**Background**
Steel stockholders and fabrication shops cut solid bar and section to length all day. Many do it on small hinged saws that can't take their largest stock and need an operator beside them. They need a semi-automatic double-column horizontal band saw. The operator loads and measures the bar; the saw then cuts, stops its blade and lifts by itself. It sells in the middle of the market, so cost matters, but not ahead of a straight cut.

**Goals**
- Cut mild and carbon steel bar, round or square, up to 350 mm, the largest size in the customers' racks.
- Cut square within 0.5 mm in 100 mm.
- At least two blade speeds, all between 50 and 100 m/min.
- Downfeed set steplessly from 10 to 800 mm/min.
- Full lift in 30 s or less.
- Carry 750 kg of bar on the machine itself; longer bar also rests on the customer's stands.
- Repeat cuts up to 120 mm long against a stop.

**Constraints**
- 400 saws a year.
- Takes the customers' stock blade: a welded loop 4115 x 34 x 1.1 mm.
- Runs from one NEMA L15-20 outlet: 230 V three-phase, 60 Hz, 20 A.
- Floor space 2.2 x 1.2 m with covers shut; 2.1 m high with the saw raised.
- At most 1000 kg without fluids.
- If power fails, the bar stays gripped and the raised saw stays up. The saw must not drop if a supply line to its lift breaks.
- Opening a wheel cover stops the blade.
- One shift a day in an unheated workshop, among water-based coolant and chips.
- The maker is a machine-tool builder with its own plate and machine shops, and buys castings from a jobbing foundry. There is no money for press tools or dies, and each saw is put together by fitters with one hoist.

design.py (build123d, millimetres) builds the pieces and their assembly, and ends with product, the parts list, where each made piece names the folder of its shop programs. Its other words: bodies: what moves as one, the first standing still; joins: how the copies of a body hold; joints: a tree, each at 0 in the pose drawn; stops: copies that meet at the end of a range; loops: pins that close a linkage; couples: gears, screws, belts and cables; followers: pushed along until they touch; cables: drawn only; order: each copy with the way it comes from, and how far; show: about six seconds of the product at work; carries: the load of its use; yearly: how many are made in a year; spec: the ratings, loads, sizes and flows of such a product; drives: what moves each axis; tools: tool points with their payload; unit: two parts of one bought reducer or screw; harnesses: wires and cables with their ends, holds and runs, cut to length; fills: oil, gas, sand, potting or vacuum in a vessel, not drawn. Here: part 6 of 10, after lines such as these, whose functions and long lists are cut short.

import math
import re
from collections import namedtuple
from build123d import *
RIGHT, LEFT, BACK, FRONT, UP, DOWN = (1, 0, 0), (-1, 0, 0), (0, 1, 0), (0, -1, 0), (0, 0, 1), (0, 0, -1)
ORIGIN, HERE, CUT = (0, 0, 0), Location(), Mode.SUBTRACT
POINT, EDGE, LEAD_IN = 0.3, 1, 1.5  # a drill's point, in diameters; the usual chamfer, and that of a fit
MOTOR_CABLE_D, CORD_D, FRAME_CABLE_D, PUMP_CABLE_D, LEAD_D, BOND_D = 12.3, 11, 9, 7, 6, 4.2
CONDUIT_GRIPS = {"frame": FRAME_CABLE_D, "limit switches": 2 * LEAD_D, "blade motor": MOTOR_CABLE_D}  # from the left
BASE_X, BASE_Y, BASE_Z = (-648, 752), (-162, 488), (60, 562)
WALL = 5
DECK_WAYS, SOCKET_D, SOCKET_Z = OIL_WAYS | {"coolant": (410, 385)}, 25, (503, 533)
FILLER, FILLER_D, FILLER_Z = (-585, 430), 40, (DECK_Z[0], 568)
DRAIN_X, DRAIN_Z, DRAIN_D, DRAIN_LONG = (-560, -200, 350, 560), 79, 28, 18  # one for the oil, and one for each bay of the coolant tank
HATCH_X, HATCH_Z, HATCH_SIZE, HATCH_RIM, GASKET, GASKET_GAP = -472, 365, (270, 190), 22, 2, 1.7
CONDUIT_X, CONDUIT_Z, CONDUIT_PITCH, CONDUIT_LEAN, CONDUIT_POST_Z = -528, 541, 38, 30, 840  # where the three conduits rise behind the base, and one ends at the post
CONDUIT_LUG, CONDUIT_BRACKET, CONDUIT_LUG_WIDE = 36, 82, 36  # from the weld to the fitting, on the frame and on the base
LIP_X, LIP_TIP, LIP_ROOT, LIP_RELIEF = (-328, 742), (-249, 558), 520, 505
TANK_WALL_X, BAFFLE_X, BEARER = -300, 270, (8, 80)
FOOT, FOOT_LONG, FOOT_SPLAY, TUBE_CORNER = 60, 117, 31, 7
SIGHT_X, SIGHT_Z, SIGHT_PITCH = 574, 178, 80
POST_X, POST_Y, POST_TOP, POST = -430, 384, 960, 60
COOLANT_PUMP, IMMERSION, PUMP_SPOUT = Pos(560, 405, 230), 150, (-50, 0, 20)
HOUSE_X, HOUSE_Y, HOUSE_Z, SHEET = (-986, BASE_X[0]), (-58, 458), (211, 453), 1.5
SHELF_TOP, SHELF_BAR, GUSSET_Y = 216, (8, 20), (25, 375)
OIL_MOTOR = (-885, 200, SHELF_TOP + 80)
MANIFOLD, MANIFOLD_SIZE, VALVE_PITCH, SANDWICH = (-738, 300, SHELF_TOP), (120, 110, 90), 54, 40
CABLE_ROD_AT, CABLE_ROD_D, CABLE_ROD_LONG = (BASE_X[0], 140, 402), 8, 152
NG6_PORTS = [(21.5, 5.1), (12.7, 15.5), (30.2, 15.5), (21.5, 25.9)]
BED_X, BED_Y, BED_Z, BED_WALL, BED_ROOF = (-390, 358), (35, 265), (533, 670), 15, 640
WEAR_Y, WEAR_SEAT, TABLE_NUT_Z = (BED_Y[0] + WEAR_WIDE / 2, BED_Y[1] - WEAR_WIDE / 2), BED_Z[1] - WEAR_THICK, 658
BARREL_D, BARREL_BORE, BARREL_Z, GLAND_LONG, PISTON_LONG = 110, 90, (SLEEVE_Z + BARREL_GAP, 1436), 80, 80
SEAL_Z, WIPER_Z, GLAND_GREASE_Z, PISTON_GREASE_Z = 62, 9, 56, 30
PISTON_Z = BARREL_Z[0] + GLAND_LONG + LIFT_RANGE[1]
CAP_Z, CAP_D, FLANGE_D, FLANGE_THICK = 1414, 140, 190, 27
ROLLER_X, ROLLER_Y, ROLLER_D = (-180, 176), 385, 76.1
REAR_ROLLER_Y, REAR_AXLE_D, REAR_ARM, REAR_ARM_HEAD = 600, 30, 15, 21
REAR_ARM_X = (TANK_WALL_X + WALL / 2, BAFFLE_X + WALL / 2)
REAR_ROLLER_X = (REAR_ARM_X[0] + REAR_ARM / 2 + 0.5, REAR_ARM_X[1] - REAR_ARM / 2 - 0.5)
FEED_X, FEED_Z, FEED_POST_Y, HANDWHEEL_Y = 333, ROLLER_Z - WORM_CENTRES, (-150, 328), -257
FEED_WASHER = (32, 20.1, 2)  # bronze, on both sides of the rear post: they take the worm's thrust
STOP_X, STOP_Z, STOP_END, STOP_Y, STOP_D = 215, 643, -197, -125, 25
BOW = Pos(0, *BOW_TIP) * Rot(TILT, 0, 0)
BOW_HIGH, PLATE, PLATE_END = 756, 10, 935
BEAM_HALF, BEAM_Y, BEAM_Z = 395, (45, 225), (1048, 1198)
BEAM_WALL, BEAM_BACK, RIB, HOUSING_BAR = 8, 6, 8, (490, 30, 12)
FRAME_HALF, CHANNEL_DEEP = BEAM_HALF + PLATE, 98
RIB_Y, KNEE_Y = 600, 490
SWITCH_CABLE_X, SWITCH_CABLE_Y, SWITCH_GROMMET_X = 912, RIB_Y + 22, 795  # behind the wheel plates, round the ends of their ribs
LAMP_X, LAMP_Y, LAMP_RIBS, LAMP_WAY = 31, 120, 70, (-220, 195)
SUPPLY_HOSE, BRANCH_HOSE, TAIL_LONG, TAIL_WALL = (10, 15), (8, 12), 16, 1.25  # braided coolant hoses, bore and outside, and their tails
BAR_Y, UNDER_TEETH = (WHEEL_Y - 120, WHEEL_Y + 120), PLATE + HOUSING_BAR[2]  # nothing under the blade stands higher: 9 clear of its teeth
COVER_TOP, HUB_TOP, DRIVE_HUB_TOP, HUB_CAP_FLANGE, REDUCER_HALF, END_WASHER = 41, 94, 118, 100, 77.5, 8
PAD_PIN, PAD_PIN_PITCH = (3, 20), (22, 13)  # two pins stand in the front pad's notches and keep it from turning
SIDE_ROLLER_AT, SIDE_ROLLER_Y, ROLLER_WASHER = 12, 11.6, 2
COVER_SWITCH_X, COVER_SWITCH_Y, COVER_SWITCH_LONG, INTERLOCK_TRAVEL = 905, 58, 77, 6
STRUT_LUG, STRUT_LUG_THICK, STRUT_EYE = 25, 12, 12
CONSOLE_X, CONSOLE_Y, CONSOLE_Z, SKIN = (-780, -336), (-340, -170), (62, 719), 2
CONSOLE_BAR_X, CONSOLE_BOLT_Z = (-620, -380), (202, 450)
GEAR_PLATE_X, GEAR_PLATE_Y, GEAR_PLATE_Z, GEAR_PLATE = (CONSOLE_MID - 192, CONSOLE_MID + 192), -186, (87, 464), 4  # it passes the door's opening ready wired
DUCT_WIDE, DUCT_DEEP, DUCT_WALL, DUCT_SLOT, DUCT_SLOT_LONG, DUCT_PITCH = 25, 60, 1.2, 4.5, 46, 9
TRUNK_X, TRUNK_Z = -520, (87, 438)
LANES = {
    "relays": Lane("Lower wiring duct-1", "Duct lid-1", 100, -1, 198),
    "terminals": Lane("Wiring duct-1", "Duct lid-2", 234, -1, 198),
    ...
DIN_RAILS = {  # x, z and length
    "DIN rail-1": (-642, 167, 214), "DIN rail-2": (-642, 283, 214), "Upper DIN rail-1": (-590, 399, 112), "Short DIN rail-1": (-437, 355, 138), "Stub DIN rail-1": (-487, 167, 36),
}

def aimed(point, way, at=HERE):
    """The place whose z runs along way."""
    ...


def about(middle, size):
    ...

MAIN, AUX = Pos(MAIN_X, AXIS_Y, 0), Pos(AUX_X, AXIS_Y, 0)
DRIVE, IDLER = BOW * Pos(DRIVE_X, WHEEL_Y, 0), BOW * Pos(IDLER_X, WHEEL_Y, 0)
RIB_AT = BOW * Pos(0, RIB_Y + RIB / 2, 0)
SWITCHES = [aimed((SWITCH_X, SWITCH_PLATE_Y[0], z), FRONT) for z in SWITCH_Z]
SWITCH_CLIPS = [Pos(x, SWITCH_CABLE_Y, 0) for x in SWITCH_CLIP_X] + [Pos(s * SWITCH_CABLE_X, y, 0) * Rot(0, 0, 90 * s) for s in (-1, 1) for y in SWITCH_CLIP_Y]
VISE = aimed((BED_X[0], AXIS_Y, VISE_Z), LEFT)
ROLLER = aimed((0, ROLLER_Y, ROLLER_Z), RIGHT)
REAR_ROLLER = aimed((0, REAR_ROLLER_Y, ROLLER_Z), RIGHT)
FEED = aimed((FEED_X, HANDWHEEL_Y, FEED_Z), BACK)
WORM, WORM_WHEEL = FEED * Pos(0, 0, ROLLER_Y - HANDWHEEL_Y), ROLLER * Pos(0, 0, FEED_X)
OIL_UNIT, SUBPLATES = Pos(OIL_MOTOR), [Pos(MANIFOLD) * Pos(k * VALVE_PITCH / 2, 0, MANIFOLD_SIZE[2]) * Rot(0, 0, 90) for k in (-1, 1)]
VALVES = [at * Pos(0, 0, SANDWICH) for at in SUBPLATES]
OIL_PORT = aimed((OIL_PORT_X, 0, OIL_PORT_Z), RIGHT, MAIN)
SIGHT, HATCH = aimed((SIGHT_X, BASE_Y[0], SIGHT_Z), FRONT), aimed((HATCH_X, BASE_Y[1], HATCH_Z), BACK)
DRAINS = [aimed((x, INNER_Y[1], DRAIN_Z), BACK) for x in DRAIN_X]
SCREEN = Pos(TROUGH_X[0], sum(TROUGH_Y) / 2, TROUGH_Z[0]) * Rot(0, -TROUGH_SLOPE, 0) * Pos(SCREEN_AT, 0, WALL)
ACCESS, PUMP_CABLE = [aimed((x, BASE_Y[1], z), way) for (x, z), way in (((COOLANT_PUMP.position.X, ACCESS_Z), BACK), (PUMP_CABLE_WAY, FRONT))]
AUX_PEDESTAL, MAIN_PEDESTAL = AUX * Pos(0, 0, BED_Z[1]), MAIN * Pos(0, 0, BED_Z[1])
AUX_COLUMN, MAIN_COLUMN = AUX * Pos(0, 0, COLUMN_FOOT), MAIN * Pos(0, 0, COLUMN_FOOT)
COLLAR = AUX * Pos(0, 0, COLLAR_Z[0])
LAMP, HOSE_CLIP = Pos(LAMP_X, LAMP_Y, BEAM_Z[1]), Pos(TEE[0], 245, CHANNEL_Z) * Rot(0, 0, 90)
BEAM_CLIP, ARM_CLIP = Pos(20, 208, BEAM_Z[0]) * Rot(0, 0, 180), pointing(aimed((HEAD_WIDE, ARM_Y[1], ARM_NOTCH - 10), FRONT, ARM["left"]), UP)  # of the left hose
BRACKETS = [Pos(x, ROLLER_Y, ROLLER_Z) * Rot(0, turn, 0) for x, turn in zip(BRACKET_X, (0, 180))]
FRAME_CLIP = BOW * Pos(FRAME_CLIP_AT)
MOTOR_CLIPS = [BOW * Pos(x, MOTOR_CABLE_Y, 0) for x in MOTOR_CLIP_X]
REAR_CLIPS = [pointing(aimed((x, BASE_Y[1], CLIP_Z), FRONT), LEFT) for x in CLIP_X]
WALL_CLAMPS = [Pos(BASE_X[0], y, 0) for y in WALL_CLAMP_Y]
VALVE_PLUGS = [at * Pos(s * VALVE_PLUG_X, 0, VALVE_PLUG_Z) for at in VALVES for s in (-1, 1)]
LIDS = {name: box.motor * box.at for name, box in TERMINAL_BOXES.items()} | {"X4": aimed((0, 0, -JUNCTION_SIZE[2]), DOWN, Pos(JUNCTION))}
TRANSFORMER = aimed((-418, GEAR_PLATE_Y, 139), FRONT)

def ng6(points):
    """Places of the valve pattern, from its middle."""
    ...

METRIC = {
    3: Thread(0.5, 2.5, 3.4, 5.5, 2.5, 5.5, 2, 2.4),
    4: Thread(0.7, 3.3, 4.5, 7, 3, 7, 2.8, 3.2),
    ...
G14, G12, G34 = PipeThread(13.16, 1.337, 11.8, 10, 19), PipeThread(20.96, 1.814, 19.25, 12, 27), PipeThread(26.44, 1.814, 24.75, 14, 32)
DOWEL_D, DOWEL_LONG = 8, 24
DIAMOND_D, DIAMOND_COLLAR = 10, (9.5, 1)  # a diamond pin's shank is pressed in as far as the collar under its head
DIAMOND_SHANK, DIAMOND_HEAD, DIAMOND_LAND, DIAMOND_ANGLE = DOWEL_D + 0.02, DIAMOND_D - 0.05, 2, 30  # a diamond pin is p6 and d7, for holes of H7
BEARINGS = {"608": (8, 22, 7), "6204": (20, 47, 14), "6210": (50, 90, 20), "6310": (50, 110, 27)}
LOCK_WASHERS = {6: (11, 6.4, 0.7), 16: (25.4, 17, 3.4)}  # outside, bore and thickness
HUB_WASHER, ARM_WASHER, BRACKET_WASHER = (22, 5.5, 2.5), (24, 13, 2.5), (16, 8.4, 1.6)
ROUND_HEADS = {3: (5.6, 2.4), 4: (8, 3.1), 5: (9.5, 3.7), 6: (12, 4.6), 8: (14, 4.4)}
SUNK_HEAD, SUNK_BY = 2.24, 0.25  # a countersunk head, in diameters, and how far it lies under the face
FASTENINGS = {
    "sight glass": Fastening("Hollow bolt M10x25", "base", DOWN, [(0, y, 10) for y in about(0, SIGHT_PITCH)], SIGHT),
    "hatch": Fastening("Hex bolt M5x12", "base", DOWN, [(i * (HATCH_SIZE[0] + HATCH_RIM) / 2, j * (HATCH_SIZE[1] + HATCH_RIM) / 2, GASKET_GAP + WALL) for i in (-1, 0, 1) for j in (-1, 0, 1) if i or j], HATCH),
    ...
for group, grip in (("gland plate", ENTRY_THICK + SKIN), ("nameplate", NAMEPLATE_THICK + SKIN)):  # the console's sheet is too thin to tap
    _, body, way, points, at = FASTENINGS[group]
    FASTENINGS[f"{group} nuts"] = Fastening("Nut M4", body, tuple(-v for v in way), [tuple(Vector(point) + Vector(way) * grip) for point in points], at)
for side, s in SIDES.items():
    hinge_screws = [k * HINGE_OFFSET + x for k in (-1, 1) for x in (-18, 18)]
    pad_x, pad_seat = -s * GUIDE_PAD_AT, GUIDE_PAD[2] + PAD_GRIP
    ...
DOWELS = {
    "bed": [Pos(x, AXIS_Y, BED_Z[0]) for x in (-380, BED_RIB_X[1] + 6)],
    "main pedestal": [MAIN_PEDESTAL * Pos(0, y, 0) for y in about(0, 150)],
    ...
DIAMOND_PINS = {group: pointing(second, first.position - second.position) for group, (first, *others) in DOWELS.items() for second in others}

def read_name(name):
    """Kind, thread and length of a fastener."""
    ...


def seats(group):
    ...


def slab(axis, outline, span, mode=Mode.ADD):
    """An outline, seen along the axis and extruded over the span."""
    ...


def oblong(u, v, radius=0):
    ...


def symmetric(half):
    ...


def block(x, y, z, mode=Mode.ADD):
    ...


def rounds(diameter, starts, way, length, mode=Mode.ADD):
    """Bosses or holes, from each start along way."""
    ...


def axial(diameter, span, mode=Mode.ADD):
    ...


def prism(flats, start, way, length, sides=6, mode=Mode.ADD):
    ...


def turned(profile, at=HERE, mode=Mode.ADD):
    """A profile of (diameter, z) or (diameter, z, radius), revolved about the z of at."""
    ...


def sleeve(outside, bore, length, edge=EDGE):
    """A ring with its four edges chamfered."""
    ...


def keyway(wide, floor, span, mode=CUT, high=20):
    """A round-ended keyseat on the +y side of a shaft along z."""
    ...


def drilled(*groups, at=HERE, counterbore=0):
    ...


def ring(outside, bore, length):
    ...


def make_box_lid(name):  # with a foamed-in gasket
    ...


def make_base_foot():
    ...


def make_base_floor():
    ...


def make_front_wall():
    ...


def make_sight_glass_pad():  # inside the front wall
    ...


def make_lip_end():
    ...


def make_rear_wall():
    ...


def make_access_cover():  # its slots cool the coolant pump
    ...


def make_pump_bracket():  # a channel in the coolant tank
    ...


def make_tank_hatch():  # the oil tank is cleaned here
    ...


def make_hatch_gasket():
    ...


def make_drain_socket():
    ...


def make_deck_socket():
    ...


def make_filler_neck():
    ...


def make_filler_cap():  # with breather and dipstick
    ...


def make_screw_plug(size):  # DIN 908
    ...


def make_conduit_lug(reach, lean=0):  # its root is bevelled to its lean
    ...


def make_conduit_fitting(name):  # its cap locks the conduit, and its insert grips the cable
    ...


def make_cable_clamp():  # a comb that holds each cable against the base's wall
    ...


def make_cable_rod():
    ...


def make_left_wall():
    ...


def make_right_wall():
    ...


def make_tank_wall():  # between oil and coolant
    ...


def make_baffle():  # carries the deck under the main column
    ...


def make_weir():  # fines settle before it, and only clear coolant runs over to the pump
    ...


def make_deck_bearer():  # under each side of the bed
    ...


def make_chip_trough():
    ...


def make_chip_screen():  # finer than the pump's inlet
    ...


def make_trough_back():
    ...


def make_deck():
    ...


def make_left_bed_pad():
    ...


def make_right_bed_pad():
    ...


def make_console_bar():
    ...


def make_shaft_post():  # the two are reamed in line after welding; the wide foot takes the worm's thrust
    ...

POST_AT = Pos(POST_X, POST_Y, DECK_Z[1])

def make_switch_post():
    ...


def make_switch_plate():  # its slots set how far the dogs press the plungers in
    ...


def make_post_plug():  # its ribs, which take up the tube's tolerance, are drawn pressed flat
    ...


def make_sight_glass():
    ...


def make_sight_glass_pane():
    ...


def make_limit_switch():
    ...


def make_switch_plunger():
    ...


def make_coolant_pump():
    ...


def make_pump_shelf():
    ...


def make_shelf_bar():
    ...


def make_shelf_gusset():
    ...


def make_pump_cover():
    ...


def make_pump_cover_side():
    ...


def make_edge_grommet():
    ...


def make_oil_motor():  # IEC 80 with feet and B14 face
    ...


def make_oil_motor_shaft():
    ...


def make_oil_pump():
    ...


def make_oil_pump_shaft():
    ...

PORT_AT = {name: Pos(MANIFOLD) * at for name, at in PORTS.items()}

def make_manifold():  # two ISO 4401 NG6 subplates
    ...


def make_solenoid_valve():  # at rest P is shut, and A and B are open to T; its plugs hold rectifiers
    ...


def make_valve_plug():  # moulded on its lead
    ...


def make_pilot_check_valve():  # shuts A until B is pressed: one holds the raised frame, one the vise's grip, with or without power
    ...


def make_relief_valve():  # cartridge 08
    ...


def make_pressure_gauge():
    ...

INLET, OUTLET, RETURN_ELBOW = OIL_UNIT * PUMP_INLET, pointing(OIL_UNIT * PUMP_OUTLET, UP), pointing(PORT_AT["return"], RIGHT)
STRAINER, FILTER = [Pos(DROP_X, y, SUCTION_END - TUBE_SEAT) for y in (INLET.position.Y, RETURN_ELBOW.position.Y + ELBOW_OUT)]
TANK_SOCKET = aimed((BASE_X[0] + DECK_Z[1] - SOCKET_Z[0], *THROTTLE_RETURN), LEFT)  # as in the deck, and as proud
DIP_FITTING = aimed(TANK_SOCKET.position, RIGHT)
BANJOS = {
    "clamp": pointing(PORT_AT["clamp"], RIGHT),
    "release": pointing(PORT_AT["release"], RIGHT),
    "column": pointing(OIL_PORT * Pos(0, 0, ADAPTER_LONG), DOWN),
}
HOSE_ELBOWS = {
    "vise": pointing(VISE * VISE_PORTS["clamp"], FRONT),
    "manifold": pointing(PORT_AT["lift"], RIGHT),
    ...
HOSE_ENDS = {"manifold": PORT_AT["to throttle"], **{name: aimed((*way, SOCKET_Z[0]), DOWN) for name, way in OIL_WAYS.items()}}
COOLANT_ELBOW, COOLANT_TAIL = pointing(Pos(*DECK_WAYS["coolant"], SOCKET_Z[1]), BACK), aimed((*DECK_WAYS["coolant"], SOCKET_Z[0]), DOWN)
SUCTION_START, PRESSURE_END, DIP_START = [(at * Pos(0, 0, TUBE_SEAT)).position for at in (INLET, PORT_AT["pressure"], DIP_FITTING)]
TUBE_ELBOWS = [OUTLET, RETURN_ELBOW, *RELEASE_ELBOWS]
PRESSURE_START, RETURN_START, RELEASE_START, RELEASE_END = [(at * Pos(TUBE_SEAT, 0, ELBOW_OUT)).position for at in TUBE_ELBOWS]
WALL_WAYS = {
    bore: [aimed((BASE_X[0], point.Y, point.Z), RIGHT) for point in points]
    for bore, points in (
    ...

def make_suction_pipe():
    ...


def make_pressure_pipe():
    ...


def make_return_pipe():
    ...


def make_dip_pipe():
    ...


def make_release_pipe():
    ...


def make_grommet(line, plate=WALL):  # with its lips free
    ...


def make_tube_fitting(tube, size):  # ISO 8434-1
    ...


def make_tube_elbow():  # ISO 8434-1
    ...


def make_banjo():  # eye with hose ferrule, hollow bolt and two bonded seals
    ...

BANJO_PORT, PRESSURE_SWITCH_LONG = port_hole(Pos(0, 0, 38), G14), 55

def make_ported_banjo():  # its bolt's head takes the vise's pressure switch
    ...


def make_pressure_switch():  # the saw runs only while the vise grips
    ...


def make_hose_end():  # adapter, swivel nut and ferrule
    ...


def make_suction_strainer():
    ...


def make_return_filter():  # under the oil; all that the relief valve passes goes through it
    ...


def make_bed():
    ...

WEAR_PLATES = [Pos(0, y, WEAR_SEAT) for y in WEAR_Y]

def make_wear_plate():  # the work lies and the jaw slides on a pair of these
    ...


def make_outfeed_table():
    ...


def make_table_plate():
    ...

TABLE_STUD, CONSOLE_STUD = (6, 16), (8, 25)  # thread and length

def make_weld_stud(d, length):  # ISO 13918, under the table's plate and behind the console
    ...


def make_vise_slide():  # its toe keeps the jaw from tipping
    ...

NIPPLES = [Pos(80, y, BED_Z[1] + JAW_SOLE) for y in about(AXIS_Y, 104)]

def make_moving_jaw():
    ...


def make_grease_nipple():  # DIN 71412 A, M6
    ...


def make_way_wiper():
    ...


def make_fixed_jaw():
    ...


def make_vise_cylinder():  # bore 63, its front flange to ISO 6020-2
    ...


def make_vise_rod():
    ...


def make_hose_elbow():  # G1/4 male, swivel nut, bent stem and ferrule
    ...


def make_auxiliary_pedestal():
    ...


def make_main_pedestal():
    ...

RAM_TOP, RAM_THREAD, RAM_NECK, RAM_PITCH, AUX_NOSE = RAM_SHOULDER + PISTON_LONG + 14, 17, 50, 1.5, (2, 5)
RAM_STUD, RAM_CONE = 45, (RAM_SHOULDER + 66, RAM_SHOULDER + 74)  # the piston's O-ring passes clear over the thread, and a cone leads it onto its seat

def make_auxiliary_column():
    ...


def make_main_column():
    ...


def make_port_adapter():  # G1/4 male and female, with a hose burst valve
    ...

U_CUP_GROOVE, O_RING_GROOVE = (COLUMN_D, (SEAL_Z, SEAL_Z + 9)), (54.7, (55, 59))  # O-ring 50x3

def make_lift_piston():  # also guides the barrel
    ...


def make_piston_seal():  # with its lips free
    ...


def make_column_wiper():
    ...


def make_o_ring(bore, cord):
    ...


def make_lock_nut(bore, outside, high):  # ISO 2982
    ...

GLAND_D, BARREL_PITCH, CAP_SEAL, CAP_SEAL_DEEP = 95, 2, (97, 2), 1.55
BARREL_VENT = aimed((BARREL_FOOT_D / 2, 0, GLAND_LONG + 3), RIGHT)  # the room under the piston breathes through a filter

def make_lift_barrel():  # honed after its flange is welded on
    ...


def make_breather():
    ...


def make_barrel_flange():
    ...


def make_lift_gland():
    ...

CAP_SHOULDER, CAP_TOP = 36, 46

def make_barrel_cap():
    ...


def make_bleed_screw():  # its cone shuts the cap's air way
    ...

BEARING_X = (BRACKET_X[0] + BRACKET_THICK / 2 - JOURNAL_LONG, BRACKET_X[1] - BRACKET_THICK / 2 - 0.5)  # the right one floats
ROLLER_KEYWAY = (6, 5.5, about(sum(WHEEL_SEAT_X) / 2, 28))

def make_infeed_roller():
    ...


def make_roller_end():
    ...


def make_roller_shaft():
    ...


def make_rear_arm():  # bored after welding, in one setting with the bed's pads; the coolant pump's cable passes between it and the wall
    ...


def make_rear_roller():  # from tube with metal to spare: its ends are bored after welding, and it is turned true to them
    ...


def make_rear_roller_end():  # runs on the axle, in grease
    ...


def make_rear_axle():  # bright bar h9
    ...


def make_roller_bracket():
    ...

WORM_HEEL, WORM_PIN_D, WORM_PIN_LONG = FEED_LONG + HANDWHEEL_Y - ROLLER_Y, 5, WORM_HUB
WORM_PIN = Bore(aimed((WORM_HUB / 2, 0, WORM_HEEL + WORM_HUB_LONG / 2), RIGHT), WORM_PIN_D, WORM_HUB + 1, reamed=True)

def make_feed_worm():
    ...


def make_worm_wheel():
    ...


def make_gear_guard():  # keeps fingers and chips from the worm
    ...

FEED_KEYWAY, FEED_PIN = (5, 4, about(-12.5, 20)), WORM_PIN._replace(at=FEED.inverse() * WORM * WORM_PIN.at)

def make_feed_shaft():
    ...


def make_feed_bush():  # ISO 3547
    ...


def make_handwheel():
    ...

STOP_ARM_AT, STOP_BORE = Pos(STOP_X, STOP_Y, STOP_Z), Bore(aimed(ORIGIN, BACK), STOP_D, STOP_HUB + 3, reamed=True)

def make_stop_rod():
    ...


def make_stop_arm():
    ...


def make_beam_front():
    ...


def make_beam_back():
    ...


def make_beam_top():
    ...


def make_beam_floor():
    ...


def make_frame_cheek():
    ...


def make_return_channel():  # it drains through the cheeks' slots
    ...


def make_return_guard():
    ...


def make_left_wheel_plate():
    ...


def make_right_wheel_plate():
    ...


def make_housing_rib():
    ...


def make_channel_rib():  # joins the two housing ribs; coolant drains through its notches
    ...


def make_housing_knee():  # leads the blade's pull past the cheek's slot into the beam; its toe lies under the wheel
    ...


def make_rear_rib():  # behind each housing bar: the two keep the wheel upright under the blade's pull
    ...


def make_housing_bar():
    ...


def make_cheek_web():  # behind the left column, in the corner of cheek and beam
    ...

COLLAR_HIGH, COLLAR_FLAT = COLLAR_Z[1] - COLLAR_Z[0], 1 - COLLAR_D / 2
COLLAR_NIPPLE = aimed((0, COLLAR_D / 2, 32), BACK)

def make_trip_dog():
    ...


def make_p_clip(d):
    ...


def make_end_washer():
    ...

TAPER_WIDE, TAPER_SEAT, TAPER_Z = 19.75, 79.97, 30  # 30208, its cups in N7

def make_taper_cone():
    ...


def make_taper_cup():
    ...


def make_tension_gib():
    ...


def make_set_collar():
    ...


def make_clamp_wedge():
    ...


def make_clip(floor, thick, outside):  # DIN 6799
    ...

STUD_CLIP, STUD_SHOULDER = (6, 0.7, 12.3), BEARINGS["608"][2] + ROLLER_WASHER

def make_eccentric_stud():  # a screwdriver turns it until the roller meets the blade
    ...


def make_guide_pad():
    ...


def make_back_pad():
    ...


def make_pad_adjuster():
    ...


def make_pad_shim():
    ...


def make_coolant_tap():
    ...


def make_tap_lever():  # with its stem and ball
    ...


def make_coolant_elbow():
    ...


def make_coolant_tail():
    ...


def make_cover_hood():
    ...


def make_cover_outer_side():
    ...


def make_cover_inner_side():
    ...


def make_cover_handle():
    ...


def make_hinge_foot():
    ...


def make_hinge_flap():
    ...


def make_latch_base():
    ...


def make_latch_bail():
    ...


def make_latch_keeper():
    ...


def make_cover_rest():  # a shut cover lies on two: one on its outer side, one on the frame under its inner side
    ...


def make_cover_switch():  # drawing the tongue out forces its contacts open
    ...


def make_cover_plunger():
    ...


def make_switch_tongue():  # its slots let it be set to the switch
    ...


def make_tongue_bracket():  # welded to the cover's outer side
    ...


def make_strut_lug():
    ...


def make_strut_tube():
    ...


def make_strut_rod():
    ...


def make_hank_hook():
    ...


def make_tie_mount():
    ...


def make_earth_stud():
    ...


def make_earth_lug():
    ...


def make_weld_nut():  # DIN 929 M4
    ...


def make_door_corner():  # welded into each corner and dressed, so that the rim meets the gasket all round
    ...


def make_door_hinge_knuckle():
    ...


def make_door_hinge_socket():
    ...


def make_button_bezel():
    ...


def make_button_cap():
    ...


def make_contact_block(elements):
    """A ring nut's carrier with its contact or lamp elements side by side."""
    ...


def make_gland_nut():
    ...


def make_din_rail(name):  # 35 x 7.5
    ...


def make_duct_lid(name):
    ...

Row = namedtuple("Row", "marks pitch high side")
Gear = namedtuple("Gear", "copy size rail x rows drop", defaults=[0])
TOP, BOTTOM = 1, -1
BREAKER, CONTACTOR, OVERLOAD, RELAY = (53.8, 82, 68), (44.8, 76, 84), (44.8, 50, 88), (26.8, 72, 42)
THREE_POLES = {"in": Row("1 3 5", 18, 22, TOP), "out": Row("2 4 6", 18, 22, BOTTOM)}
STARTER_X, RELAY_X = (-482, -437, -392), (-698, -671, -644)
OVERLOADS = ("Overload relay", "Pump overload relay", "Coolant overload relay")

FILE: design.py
def terminal_strip(copy, x, marks, pitch):
    """Feed-through terminals: the cables come from above, the plate's own wires from below."""
    return Gear(copy, (len(marks.split()) * pitch, 42, 46), "DIN rail-2", x, {"field": Row(marks, pitch, 22, TOP), "plate": Row(marks, pitch, 22, BOTTOM)})


GEAR = {
    "QF1": Gear("Breaker-1", BREAKER, "Upper DIN rail-1", -561, THREE_POLES),
    "QF2": Gear("Pump breaker-1", BREAKER, "Upper DIN rail-1", -615, THREE_POLES),
    **{f"KM{k}": Gear(f"Contactor-{k}", CONTACTOR, "Short DIN rail-1", x, {"in": Row("1 3 5", 12, 22, TOP), "coil": Row("A1 13", 12, 44, TOP)}) for k, x in enumerate(STARTER_X, 1)},
    # Each overload relay hangs by its pins in its contactor's lower terminals, and repeats the contactor's A2 and 14
    **{
        f"FR{k}": Gear(f"{name}-1", OVERLOAD, "Short DIN rail-1", x, {"out": Row("2 4 6", 12, 22, BOTTOM), "trip": Row("95 96 14 A2", 9, 44, BOTTOM)}, (CONTACTOR[1] + OVERLOAD[1]) / 2)
        for k, (name, x) in enumerate(zip(OVERLOADS, STARTER_X), 1)
    },
    "FU1": Gear("Fuse holder-1", (35.8, 80, 62), "Stub DIN rail-1", -487, {"in": Row("1 3", 18, 22, TOP), "out": Row("2 4", 18, 22, BOTTOM)}),
    "FU2": Gear("Coolant fuse holder-1", (53.8, 80, 62), "DIN rail-1", -562, THREE_POLES),
    "KS": Gear("Safety relay-1", (26.8, 82, 98), "DIN rail-1", -725, {"top": Row("A1 S11 S12 S21 S22", 5, 30, TOP), "bottom": Row("13 14 A2", 5, 30, BOTTOM)}),
    **{f"KA{k}": Gear(f"Relay-{k}", RELAY, "DIN rail-1", x, {"top": Row("12 14 22 24", 6, 30, TOP), "bottom": Row("A1 11 21 A2", 6, 30, BOTTOM)}) for k, x in enumerate(RELAY_X, 1)},
    "X0": terminal_strip("Earth terminal strip-1", -739.5, "1 2 3", 6.2),
    "X1": terminal_strip("Terminal strip-1", -580, "1 2 3 4, 5 6 7 8, 9 10 11 12 13 14 15", 5.2),
    "X2": terminal_strip("Control terminal strip-1", -677.5, "1 2 3 4 5, 6 7 8 9 10 11 12, 13 14 15 16 17 18 19, 20 21 22 23 24 25", 4.2),
}
GEAR_AT = {name: aimed((gear.x, GEAR_PLATE_Y, DIN_RAILS[gear.rail][1] - gear.drop), FRONT) for name, gear in GEAR.items()} | {"TC": TRANSFORMER}
GEAR["TC"] = Gear("Transformer-1", (58, 96, 40), None, TRANSFORMER.position.X, {"top": Row("0V 24V, PE 1 2", 11, 28, TOP)})
BRIDGES = {"X2": [(5, 6), (7, 9, 11, 13, 15), (17, 18), (21, 22)]}  # screw bridges; those of the junction box join 3 to 6 and 4 to 5


def row_places(row):
    """The x of each terminal of a row, from its device's middle."""
    marks = row.marks.replace(",", "").split()
    return {mark: (k - (len(marks) - 1) / 2) * row.pitch for k, mark in enumerate(marks)}


Fan = namedtuple("Fan", "device row marks lane gap")


def fans():
    """Each group of terminals that faces a duct, and the x of the gap by which its wires leave that duct."""
    for device, gear in GEAR.items():
        for name, row in gear.rows.items():
            for marks in [group.split() for group in row.marks.split(",")]:
                x, _, z = (GEAR_AT[device] * Pos(sum(row_places(row)[mark] for mark in marks) / len(marks), row.side * gear.size[1] / 2, 0)).position
                for lane, (*_, level, side, length) in LANES.items():
                    along = side * (x - TRUNK_X) - DUCT_WIDE / 2
                    if 0 < along < length and 0 < row.side * (level - z) < 2 * DUCT_WIDE:
                        yield f"{device} {name} {marks[0]}", Fan(device, row, marks, lane, TRUNK_X + side * (DUCT_WIDE / 2 + DUCT_PITCH * round(along / DUCT_PITCH)))


FANS = dict(fans())


def terminal_holes(name, shoulder):
    """A mouth for each wire, and the well of its screw in the device's shoulder."""
    high = GEAR[name].size[1]
    for row in GEAR[name].rows.values():
        d, places = min(row.pitch - 1, 7), row_places(row).values()
        rounds(d, [(x, row.side * high / 2, row.high) for x in places], (0, -row.side, 0), 3, CUT)
        rounds(d, [(x, row.side * (high / 2 - (13 if row.high > 40 else 5)), shoulder) for x in places], DOWN, 3, CUT)


def rail_device(name, nose=45, step=18):
    """The case of a device that clips on the rail, with its terminals. Gives the height of its front."""
    wide, high, deep = GEAR[name].size
    block(about(0, wide), about(0, high), (4, deep - step))
    block(about(0, wide), about(0, nose), (deep - step, deep))
    slab("x", symmetric([(17, 4), (17, 6.4), (17.55, 6.4), (17.55, 7.5)]), about(0, wide), CUT)
    terminal_holes(name, deep - step)
    return deep


def overload_pins(y, mode):
    """The three pins by which an overload relay plugs into its contactor's terminals, and the hook that latches it there."""
    row, (low, top), catch, tip = GEAR["KM1"].rows["in"], (12, 13.5), y + 12, y + 15
    rounds(3, [(x, y, row.high) for x in row_places(row).values()], BACK, 10, mode)
    top += mode == CUT  # room for the hook to bend
    slab("x", [(y, low), (catch, low), (catch, low - 0.6), (tip, low), (tip, top), (y, top)], about(0, 10), mode)


def make_breaker():
    with BuildPart() as piece:
        front = rail_device("QF1")
        slab("x", [(-14, front), (0, front), (-12, front + 9, 1), (-17, front + 6, 1)], (-24, 24))  # toggle
    return piece.part


def make_contactor():
    with BuildPart() as piece:
        front = rail_device("KM1", 40)
        overload_pins(-CONTACTOR[1] / 2, CUT)
        block((-14, 14), (-6, 6), (front - 4, front), CUT)
        block((-5, 5), (-4, 4), (front - 4, front))  # the armature's indicator
    return piece.part


def make_relay():  # plugged into its socket
    with BuildPart() as piece:
        front = rail_device("KA1", 36, 4)
        slab("z", oblong((-11, 11), (-14, 14), 1.5), (front, front + 35))
    return piece.part


def make_overload_relay():
    wide, high, deep = OVERLOAD
    with BuildPart() as piece:
        block(about(0, wide), about(0, high), (12, deep - 18))
        block(about(0, wide), (-6, high / 2), (deep - 18, deep))
        overload_pins(high / 2, Mode.ADD)
        terminal_holes("FR1", deep - 18)
        rounds(13, [(-10, 10, deep)], UP, 2)  # dial, and the buttons for test and reset
        rounds(7, [(12, y, deep) for y in about(10, 14)], UP, 4)
    return piece.part


def make_fuse_holder(name):
    with BuildPart() as piece:
        front = rail_device(name)
        for x in row_places(GEAR[name].rows["in"]).values():  # carriers
            slab("x", [(-20, front), (20, front), (20, front + 7), (15, front + 3), (-20, front + 3)], about(x, 14))
    return piece.part


def make_safety_relay():
    with BuildPart() as piece:
        front = rail_device("KS")
        rounds(3, [(0, y, front) for y in (-8, 0, 8)], UP, 1)  # lamps for the supply and both channels
    return piece.part


def make_terminal_strip(name):
    high, row = GEAR[name].size[1], GEAR[name].rows["field"]
    places = row_places(row)
    with BuildPart() as piece:
        front = rail_device(name, 20, 8)
        with Locations((0, 0, front)), GridLocations(row.pitch, 1, len(places) - 1, 1):
            Box(0.6, high, 2, mode=CUT)
        for marks in BRIDGES.get(name, []):
            posts = [places[str(mark)] for mark in marks]
            block((posts[0] - 1.6, posts[-1] + 1.6), (-2, 2), (front - 1, front + 1))
            rounds(2.8, [(x, 0, front + 1) for x in posts], UP, 1.5)
    return piece.part


def make_transformer():
    wide, high, deep = GEAR["TC"].size
    with BuildPart() as piece:
        block((-42, 42), (-49, 49), (0, 2))
        block((-48, 48), (-20, 20), (2, 84))
        slab("z", oblong((-30, 30), (-36, 36), 10), (18, 68))
        block(about(0, wide), (0, high / 2), (8, deep))
        terminal_holes("TC", deep)
        drilled("transformer", at=TRANSFORMER)
    return piece.part


# Standard parts
def make_fastener(name):
    kind, d, length = read_name(name)
    size = METRIC[d]
    with BuildPart() as piece:
        if kind == "Nut":
            prism(size.flats, ORIGIN, UP, size.nut)
            axial(d, (0, size.nut), CUT)
        else:
            turned([(0, -length), (d - 1.2, -length), (d, 0.6 - length), (d, 0), (0, 0)])
        if kind == "Hex bolt":
            prism(size.flats, ORIGIN, UP, size.bolt)
        elif kind == "Hollow bolt":
            prism(size.flats, ORIGIN, UP, size.bolt)
            axial(4, (-length, -4), CUT)
            rounds(3, [(0, -d / 2, -6.5)], BACK, d, CUT)
        elif kind == "Cap screw":
            turned([(0, 0), (size.head, 0), (size.head, 0.9 * d), (0.9 * size.head, d), (0, d)])
            prism(size.key, (0, 0, d), DOWN, 0.55 * d, mode=CUT)
        elif kind == "Countersunk screw":
            turned([(0, 0), (SUNK_HEAD * d, 0), (0, -SUNK_HEAD * d / 2)])
            prism(size.key - 1, ORIGIN, DOWN, 0.44 * d, mode=CUT)
        elif kind == "Set screw":
            prism(d / 2, ORIGIN, DOWN, d / 3, mode=CUT)
        elif kind == "Button screw":
            head, high = ROUND_HEADS[d]
            turned([(0, 0), (head, 0), (head, 0.7), (0.8 * head, 0.65 * high, 4), (0.42 * head, high), (0, high)])
            prism(5, (0, 0, high), DOWN, 2.6, mode=CUT)
        elif kind == "Pan screw":
            head, high = ROUND_HEADS[d]
            turned([(0, 0), (head, 0), (head, high, 0.6 * high), (0, high)])
            with Locations((0, 0, high)), PolarLocations(0, 2, angular_range=180):
                Box(0.9 * d, 0.2 * d, high, mode=CUT)
    return piece.part


def fasteners(name):
    """Every copy of that screw or nut, in the order of FASTENINGS."""
    piece = make_fastener(name)
    return [seat * piece for group, one in FASTENINGS.items() if one.name == name for seat in seats(group)]


def make_inner_ring(number):
    bore, outside, wide = BEARINGS[number]
    with BuildPart() as piece:
        sleeve(bore + 0.32 * (outside - bore), bore, wide, 0.3 if bore < 10 else EDGE)
    return piece.part


def make_outer_ring(number):
    bore, outside, wide = BEARINGS[number]
    return ring(outside, bore + 0.32 * (outside - bore) + 0.6, wide)


def make_dowel(d=DOWEL_D, length=DOWEL_LONG):  # ISO 2338 m6
    with BuildPart() as piece:
        axial(d, (0, length))
        chamfer(piece.edges().filter_by(GeomType.CIRCLE), d / 10)
    return piece.part


def make_diamond_pin():  # its head stands on z = 0, with the lands along y
    half, radius = DOWEL_LONG / 2, DIAMOND_HEAD / 2
    land = (DIAMOND_LAND / 2, math.sqrt(radius**2 - (DIAMOND_LAND / 2) ** 2))
    waist = land[0] + land[1] * math.tan(math.radians(DIAMOND_ANGLE))
    with BuildPart() as piece:
        turned([(0, 0), (DIAMOND_HEAD, 0), (DIAMOND_HEAD, half - 2 * LEAD_IN), (DIAMOND_HEAD - 2 * EDGE, half), (0, half)])
        slab("z", symmetric([(land[0], -DOWEL_D), (land[0], -land[1]), (waist, 0), land, (land[0], DOWEL_D)]), (0, half), Mode.INTERSECT)
        turned([(0, DIAMOND_COLLAR[1]), DIAMOND_COLLAR, (DIAMOND_COLLAR[0], 0), (DIAMOND_SHANK, 0), (DIAMOND_SHANK, LEAD_IN - half), (DIAMOND_SHANK - EDGE, -half), (0, -half)])
    return piece.part


def make_key(seat, high):  # DIN 6885 A, from its shaft's axis
    with BuildPart() as piece:
        keyway(*seat, Mode.ADD, high)
    return piece.part


def make_shoulder_screw(d, length, thread, reach):  # ISO 7379; the shoulder's foot is at z = 0
    with BuildPart() as piece:
        turned([(0, -reach), (thread, -reach), (thread, 0), (d, 0), (d, length), (1.6 * d, length), (1.6 * d, length + 0.7 * d), (0, length + 0.7 * d)])
        prism(d / 2, (0, 0, length + 0.7 * d), DOWN, 0.4 * d, mode=CUT)
    return piece.part


if __name__ == "__main__":
    foot, lip_end, console_bar, gusset, cover_side = make_base_foot(), make_lip_end(), make_console_bar(), make_shelf_gusset(), make_pump_cover_side()
    limit_switch, valve, cheek, rib, bar, dog = make_limit_switch(), make_solenoid_valve(), make_frame_cheek(), make_housing_rib(), make_housing_bar(), make_trip_dog()
    end_washer, cone, cup, gib, wedge, pad, tap = make_end_washer(), make_taper_cone(), make_taper_cup(), make_tension_gib(), make_clamp_wedge(), make_guide_pad(), make_coolant_tap()
    hood, outer_side, inner_side, handle = make_cover_hood(), make_cover_outer_side(), make_cover_inner_side(), make_cover_handle()
    hinge_foot, hinge_flap, latch_base, latch_bail, keeper = make_hinge_foot(), make_hinge_flap(), make_latch_base(), make_latch_bail(), make_latch_keeper()
    lug, strut_tube, strut_rod, strut_pin = make_strut_lug(), make_strut_tube(), make_strut_rod(), make_shoulder_screw(8, STRUT_EYE, 6, 11)
    hinge_knuckle, hinge_pin, hinge_socket, bezel, cap = make_door_hinge_knuckle(), make_dowel(5, 40), make_door_hinge_socket(), make_button_bezel(), make_button_cap()
    contact_block, spacer = make_contact_block(2), ring(16, METRIC[8].hole, 10)
    bearer, wear_plate, weld_stud, shaft_post, roller_bracket, set_collar = make_deck_bearer(), make_wear_plate(), make_weld_stud(*TABLE_STUD), make_shaft_post(), make_roller_bracket(), make_set_collar()
    contactor, relay, din_rail, tie_mount, valve_plug = make_contactor(), make_relay(), make_din_rail("DIN rail-1"), make_tie_mount(), make_valve_plug()
    duct_lid, short_duct_lid = make_duct_lid("relays"), make_duct_lid("overloads")
    cable_clamp, motor_clip, hank_hook = make_cable_clamp(), make_p_clip(MOTOR_CABLE_D), make_hank_hook()
    conduit_bracket, leaning_bracket, conduit_lug = make_conduit_lug(CONDUIT_BRACKET), make_conduit_lug(CONDUIT_BRACKET, CONDUIT_LEAN), make_conduit_lug(CONDUIT_LUG, CONDUIT_LEAN)
    frame_fitting, twin_fitting, motor_fitting = [make_conduit_fitting(name) for name in CONDUIT_GRIPS]
    roller_inner, roller_outer, side_inner, side_outer = make_inner_ring("6204"), make_outer_ring("6204"), make_inner_ring("608"), make_outer_ring("608")
    plunger, rest, console_stud = make_switch_plunger(), make_cover_rest(), make_weld_stud(*CONSOLE_STUD)
    drain_socket, deck_socket, drain_plug, clip, grommet, edge_grommet = make_drain_socket(), make_deck_socket(), make_screw_plug(G12), make_p_clip(PUMP_CABLE_D), make_grommet(15), make_edge_grommet()
    suction_fitting, tube_elbow, banjo, hose_elbow, hose_end = make_tube_fitting(15, G12), make_tube_elbow(), make_banjo(), make_hose_elbow(), make_hose_end()

    knee, rear_rib, rear_arm, rear_end = make_housing_knee(), make_rear_rib(), make_rear_arm(), make_rear_roller_end()
    port_seal, sight_seal, dowel, nipple, roller_end, feed_bush = make_o_ring(9.25, 1.78), make_o_ring(12, 2), make_dowel(), make_grease_nipple(), make_roller_end(), make_feed_bush()
    earth_stud, earth_lug, wiper = make_earth_stud(), make_earth_lug(), make_column_wiper()
    plate_grommet, p_clip, roller_washer, tap_lever = make_grommet(6, PLATE), make_p_clip(6), ring(12, 8.2, ROLLER_WASHER), make_tap_lever()
    toothed_washer, lock_washer = [ring(*size) for size in LOCK_WASHERS.values()]
    eccentric, stud_clip = make_eccentric_stud(), make_clip(*STUD_CLIP)
    pilot_check, branch_clip, weld_nut, gland_nut = make_pilot_check_valve(), make_p_clip(BRANCH_HOSE[1]), make_weld_nut(), make_gland_nut()
    pad_shim, pad_pin, back_pad, pad_adjuster, diamond_pin = make_pad_shim(), make_dowel(*PAD_PIN), make_back_pad(), make_pad_adjuster(), make_diamond_pin()
    feed_washer, tube_fitting, gallery_plug, door_corner = ring(*FEED_WASHER), make_tube_fitting(10, G14), make_screw_plug(G14), make_door_corner()
    cover_switch, cover_plunger, tongue, tongue_bracket = make_cover_switch(), make_cover_plunger(), make_switch_tongue(), make_tongue_bracket()
    half_turn, over, behind = Rot(0, 0, 180), Rot(180, 0, 0), Pos(0, 0, -SKIN)
    feet_x = (BASE_X[0] + FOOT / 2, BASE_X[1] - FOOT / 2)
    tapers = [IDLER * Pos(0, 0, TAPER_Z), IDLER * Pos(0, 0, HUB_TOP) * over]
    assembly = Compound(children=[
        *[Pos(x, y, 0) * Rot(0, 0, turn) * foot for x in feet_x for y, turn in zip(BASE_Y, (0, 180))],  # Base foot
        HERE * make_base_floor(),  # Base floor-1
        HERE * make_front_wall(),  # Front wall-1
        *[Pos(x, 0, 0) * lip_end for x in (LIP_X[0] - WALL, LIP_X[1])],  # Lip end
        HERE * make_rear_wall(),  # Rear wall-1
        HERE * make_left_wall(),  # Left wall-1
        HERE * make_right_wall(),  # Right wall-1
        Pos(TANK_WALL_X, 0, 0) * make_tank_wall(),  # Tank wall-1
        Pos(BAFFLE_X, 0, 0) * make_baffle(),  # Baffle-1
        HERE * make_weir(),  # Weir-1
        *[Pos(0, y, 0) * bearer for y in BED_Y],  # Deck bearer
        HERE * make_chip_trough(),  # Chip trough-1
        SCREEN * make_chip_screen(),  # Chip screen-1
        HERE * make_trough_back(),  # Trough back-1
        HERE * make_deck(),  # Deck-1
        HERE * make_left_bed_pad(),  # Left bed pad-1
        HERE * make_right_bed_pad(),  # Right bed pad-1
        *[Pos(x, 0, 0) * console_bar for x in CONSOLE_BAR_X],  # Console bar
        *[aimed((x, CONSOLE_Y[1], z), BACK) * console_stud for x in CONSOLE_BAR_X for z in CONSOLE_BOLT_Z],  # Console stud
        *[Pos(FEED_X, y, FEED_Z) * shaft_post for y in FEED_POST_Y],  # Shaft post
        POST_AT * make_switch_post(),  # Switch post-1
        HERE * make_switch_plate(),  # Switch plate-1
        Pos(POST_X, POST_Y, POST_TOP) * make_post_plug(),  # Post plug-1
        SIGHT * make_sight_glass_pad(),  # Sight glass pad-1
        SIGHT * make_sight_glass(),  # Sight glass-1
        SIGHT * make_sight_glass_pane(),  # Sight glass pane-1
        *[SIGHT * Pos(0, y, 0.775) * sight_seal for y in about(0, SIGHT_PITCH)],  # Sight glass seal
        *[at * drain_socket for at in DRAINS],  # Drain socket
        *[at * Pos(0, 0, DRAIN_LONG) * drain_plug for at in DRAINS],  # Drain screw
        *[at * deck_socket for at in (*[Pos(*way, SOCKET_Z[0]) for way in DECK_WAYS.values()], TANK_SOCKET)],  # Deck socket
        Pos(*FILLER, FILLER_Z[0]) * make_filler_neck(),  # Filler neck-1
        Pos(*FILLER, FILLER_Z[1]) * make_filler_cap(),  # Filler cap-1
        HATCH * Pos(0, 0, (GASKET_GAP - GASKET) / 2) * make_hatch_gasket(),  # Hatch gasket-1
        HATCH * Pos(0, 0, GASKET_GAP) * make_tank_hatch(),  # Tank hatch-1
        *[at * clip for at in REAR_CLIPS],  # Cable clip
        *[at * cable_clamp for at in WALL_CLAMPS],  # Cable clamp
        Pos(CABLE_ROD_AT) * make_cable_rod(),  # Cable rod-1
        *[at * grommet for at in WALL_WAYS[15]],  # Hose grommet
        WALL_WAYS[10][0] * make_grommet(10),  # Pipe grommet-1
        *[at * limit_switch for at in SWITCHES],  # Limit switch
        *[at * plunger for at in SWITCHES],  # Switch plunger
        COOLANT_PUMP * make_pump_bracket(),  # Pump bracket-1
        COOLANT_PUMP * make_coolant_pump(),  # Coolant pump-1
        LIDS["M3"] * make_box_lid("M3"),  # Coolant pump lid-1
        PUMP_CABLE * make_grommet(PUMP_CABLE_D),  # Cable grommet-1
        ACCESS * make_access_cover(),  # Access cover-1
        HERE * make_pump_shelf(),  # Pump shelf-1
        HERE * make_shelf_bar(),  # Shelf bar-1
        *[Pos(BASE_X[0], y, HOUSE_Z[0]) * gusset for y in GUSSET_Y],  # Shelf gusset
        HERE * make_pump_cover(),  # Pump cover-1
        *[Pos(0, y, 0) * cover_side for y in (HOUSE_Y[0], HOUSE_Y[1] - SHEET)],  # Pump cover side
        *[Pos(0, y, 0) * edge_grommet for y in (HOUSE_Y[0], HOUSE_Y[1] - SHEET)],  # Edge grommet
        OIL_UNIT * make_oil_motor(),  # Oil motor-1
        LIDS["M2"] * make_box_lid("M2"),  # Oil motor lid-1
        aimed(OIL_MOTOR, BACK) * make_oil_motor_shaft(),  # Oil motor shaft-1
        OIL_UNIT * make_oil_pump(),  # Oil pump-1
        aimed(OIL_MOTOR, BACK) * make_oil_pump_shaft(),  # Oil pump shaft-1
        Pos(MANIFOLD) * make_manifold(),  # Manifold-1
        *[at * valve for at in VALVES],  # Solenoid valve
        *[at * valve_plug for at in VALVE_PLUGS],  # Valve plug
        *[at * pilot_check for at in SUBPLATES],  # Pilot check valve
        *[at * Pos(x, y, 0.7) * port_seal for at in (*SUBPLATES, *VALVES) for x, y in ng6(NG6_PORTS)],  # Valve seal
        PORT_AT["relief"] * Pos(0, 0, -24.25) * port_seal,  # Valve seal-17
        PORT_AT["relief"] * make_relief_valve(),  # Relief valve-1
        PORT_AT["gauge"] * make_pressure_gauge(),  # Pressure gauge-1
        *[PORT_AT[name] * gallery_plug for name in ("gallery", "tank gallery")],  # Gallery screw
        *[at * suction_fitting for at in (INLET, STRAINER)],  # Suction fitting
        *[at * tube_fitting for at in (PORT_AT["pressure"], FILTER, DIP_FITTING)],  # Pressure fitting
        *[at * tube_elbow for at in TUBE_ELBOWS],  # Tube elbow
        Pos(SUCTION_START) * make_suction_pipe(),  # Suction pipe-1
        Pos(PRESSURE_START) * make_pressure_pipe(),  # Pressure pipe-1
        Pos(RETURN_START) * make_return_pipe(),  # Return pipe-1
        Pos(DIP_START) * make_dip_pipe(),  # Dip pipe-1
        Pos(RELEASE_START) * make_release_pipe(),  # Release pipe-1
        FILTER * make_return_filter(),  # Return filter-1
        STRAINER * make_suction_strainer(),  # Suction strainer-1
        *[at * banjo for name, at in BANJOS.items() if name != "clamp"],  # Banjo fitting
        BANJOS["clamp"] * make_ported_banjo(),  # Ported banjo fitting-1
        BANJOS["clamp"] * BANJO_PORT.at * make_pressure_switch(),  # Pressure switch-1
        *[at * hose_elbow for at in HOSE_ELBOWS.values()],  # Hose elbow
        COOLANT_ELBOW * make_coolant_elbow(),  # Coolant elbow-1
        COOLANT_TAIL * make_coolant_tail(),  # Coolant tail-1
        *[at * hose_end for at in HOSE_ENDS.values()],  # Hose end
        *[first * Pos(0, 0, -DOWEL_LONG / 2) * dowel for first, *_ in DOWELS.values()],  # Dowel
        *[at * diamond_pin for at in DIAMOND_PINS.values()],  # Diamond pin
        HERE * make_bed(),  # Bed-1
        HERE * make_outfeed_table(),  # Outfeed table-1
        *[at * wear_plate for at in WEAR_PLATES],  # Wear plate
        Pos(0, 0, WEAR_SEAT) * make_table_plate(),  # Table plate-1
        *[Pos(x, y, WEAR_SEAT) * weld_stud for x, y, _ in FASTENINGS["table plate"].points],  # Weld stud
        HERE * make_vise_slide(),  # Vise slide-1
        HERE * make_moving_jaw(),  # Moving jaw-1
        HERE * make_fixed_jaw(),  # Fixed jaw-1
        VISE * make_vise_cylinder(),  # Vise cylinder-1
        VISE * make_vise_rod(),  # Vise rod-1
        HERE * make_way_wiper(),  # Way wiper-1
        *[at * nipple for at in NIPPLES],  # Grease nipple
        AUX_PEDESTAL * make_auxiliary_pedestal(),  # Auxiliary pedestal-1
        MAIN_PEDESTAL * make_main_pedestal(),  # Main pedestal-1
        AUX_COLUMN * make_auxiliary_column(),  # Auxiliary column-1
        MAIN_COLUMN * make_main_column(),  # Main column-1
        OIL_PORT * make_port_adapter(),  # Port adapter-1
        MAIN * Pos(0, 0, PISTON_Z) * make_lift_piston(),  # Lift piston-1
        MAIN * Pos(0, 0, PISTON_Z + SEAL_Z) * make_piston_seal(),  # Piston seal-1
        MAIN * Pos(0, 0, PISTON_Z + sum(O_RING_GROOVE[1]) / 2) * make_o_ring(RAM_NECK, 3),  # Piston O-ring-1
        *[at * wiper for at in (MAIN * Pos(0, 0, BARREL_Z[0] + WIPER_Z) * over, COLLAR * Pos(0, 0, COLLAR_HIGH - WIPER_Z), COLLAR * Pos(0, 0, WIPER_Z) * over)],  # Column wiper
        MAIN * Pos(0, 0, BARREL_Z[1] - CAP_SEAL_DEEP / 2) * make_o_ring(*CAP_SEAL),  # Cap seal-1
        MAIN * Pos(0, 0, PISTON_Z + PISTON_LONG) * make_lock_nut(RAM_STUD, 65, 10),  # Piston nut-1
        MAIN * Pos(0, 0, BARREL_Z[0]) * make_lift_barrel(),  # Lift barrel-1
        MAIN * Pos(0, 0, BEAM_Z[1]) * make_barrel_flange(),  # Barrel flange-1
        MAIN * Pos(0, 0, BARREL_Z[0]) * BARREL_VENT * make_breather(),  # Breather-1
        MAIN * Pos(0, 0, BARREL_Z[0]) * make_lift_gland(),  # Lift gland-1
        MAIN * Pos(0, 0, CAP_Z) * make_barrel_cap(),  # Barrel cap-1
        MAIN * Pos(0, 0, CAP_Z + CAP_TOP) * make_bleed_screw(),  # Bleed screw-1
        ROLLER * make_infeed_roller(),  # Infeed roller-1
        *[ROLLER * Pos(0, 0, x) * roller_end for x in (ROLLER_X[0] + WALL, ROLLER_X[1] - WALL - PLATE)],  # Roller end
        ROLLER * make_roller_shaft(),  # Roller shaft-1
        *[at * roller_bracket for at in BRACKETS],  # Roller bracket
        *[ROLLER * Pos(0, 0, x) * roller_inner for x in BEARING_X],  # Roller bearing inner
        *[ROLLER * Pos(0, 0, x) * roller_outer for x in BEARING_X],  # Roller bearing outer
        ROLLER * make_key(ROLLER_KEYWAY, 6),  # Roller key-1
        *[Pos(x, 0, 0) * rear_arm for x in REAR_ARM_X],  # Rear arm
        REAR_ROLLER * Pos(0, 0, REAR_ROLLER_X[0]) * make_rear_roller(),  # Rear roller-1
        *[REAR_ROLLER * Pos(0, 0, x) * rear_end for x in (REAR_ROLLER_X[0] + WALL, REAR_ROLLER_X[1] - WALL - REAR_ARM)],  # Rear roller end
        REAR_ROLLER * Pos(0, 0, REAR_ARM_X[0] - REAR_ARM / 2) * make_rear_axle(),  # Rear axle-1
        WORM_WHEEL * make_worm_wheel(),  # Worm wheel-1
        HERE * make_gear_guard(),  # Gear guard-1
        WORM * make_feed_worm(),  # Feed worm-1
        WORM * WORM_PIN.at * over * make_dowel(WORM_PIN_D, WORM_PIN_LONG),  # Worm pin-1
        FEED * make_feed_shaft(),  # Feed shaft-1
        *[aimed((FEED_X, y, FEED_Z), BACK) * feed_bush for y in FEED_POST_Y],  # Feed bush
        *[aimed((FEED_X, FEED_POST_Y[1] + y, FEED_Z), BACK) * feed_washer for y in (-FEED_WASHER[2], PLATE)],  # Feed thrust washer
        FEED * make_key(FEED_KEYWAY, 5),  # Feed key-1
        FEED * make_handwheel(),  # Handwheel-1
        seats("handwheel")[0] * over * ring(*HUB_WASHER),  # Hub washer-1
        aimed((STOP_X, BED_Y[0], STOP_Z), FRONT) * make_stop_rod(),  # Stop rod-1
        STOP_ARM_AT * make_stop_arm(),  # Stop arm-1
        HERE * make_beam_front(),  # Beam front-1
        HERE * make_beam_back(),  # Beam back-1
        HERE * make_beam_top(),  # Beam top-1
        HERE * make_beam_floor(),  # Beam floor-1
        Pos(*LAMP_WAY, BEAM_Z[0]) * make_grommet(7, BEAM_WALL),  # Beam grommet-1
        *[at * branch_clip for at in (BEAM_CLIP, ARM_CLIP)],  # Branch hose clip
        HOSE_CLIP * make_p_clip(SUPPLY_HOSE[1]),  # Hose clip-1
        *[BOW * Pos(s * SWITCH_GROMMET_X, COVER_SWITCH_Y, 0) * plate_grommet for s in (-1, 1)],  # Plate grommet
        *[BOW * at * p_clip for at in SWITCH_CLIPS],  # Switch cable clip
        *[at * motor_clip for at in MOTOR_CLIPS],  # Motor cable clip
        FRAME_CLIP * make_p_clip(FRAME_CABLE_D),  # Frame cable clip-1
        COLLAR * COLLAR_NIPPLE * nipple,  # Grease nipple-3
        *[Pos(x, 0, 0) * cheek for x in (-FRAME_HALF, BEAM_HALF)],  # Frame cheek
        HERE * make_return_channel(),  # Return channel-1
        BOW * make_return_guard(),  # Return guard-1
        BOW * make_left_wheel_plate(),  # Left wheel plate-1
        BOW * make_right_wheel_plate(),  # Right wheel plate-1

        *[RIB_AT * turn * rib for turn in (half_turn, HERE)],  # Housing rib
        *[BOW * Pos(s * (FRAME_HALF + HOUSING_BAR[0] / 2), y, PLATE + HOUSING_BAR[2] / 2) * bar for s in (-1, 1) for y in BAR_Y],  # Housing bar
        *[BOW * Pos(0, y, 0) * turn * rear_rib for turn in (half_turn, HERE) for y in BAR_Y],  # Rear rib
        *[BOW * Pos(0, KNEE_Y, 0) * turn * Pos(FRAME_HALF, 0, 0) * knee for turn in (half_turn, HERE)],  # Housing knee
        RIB_AT * make_channel_rib(),  # Channel rib-1
        HERE * make_cheek_web(),  # Cheek web-1
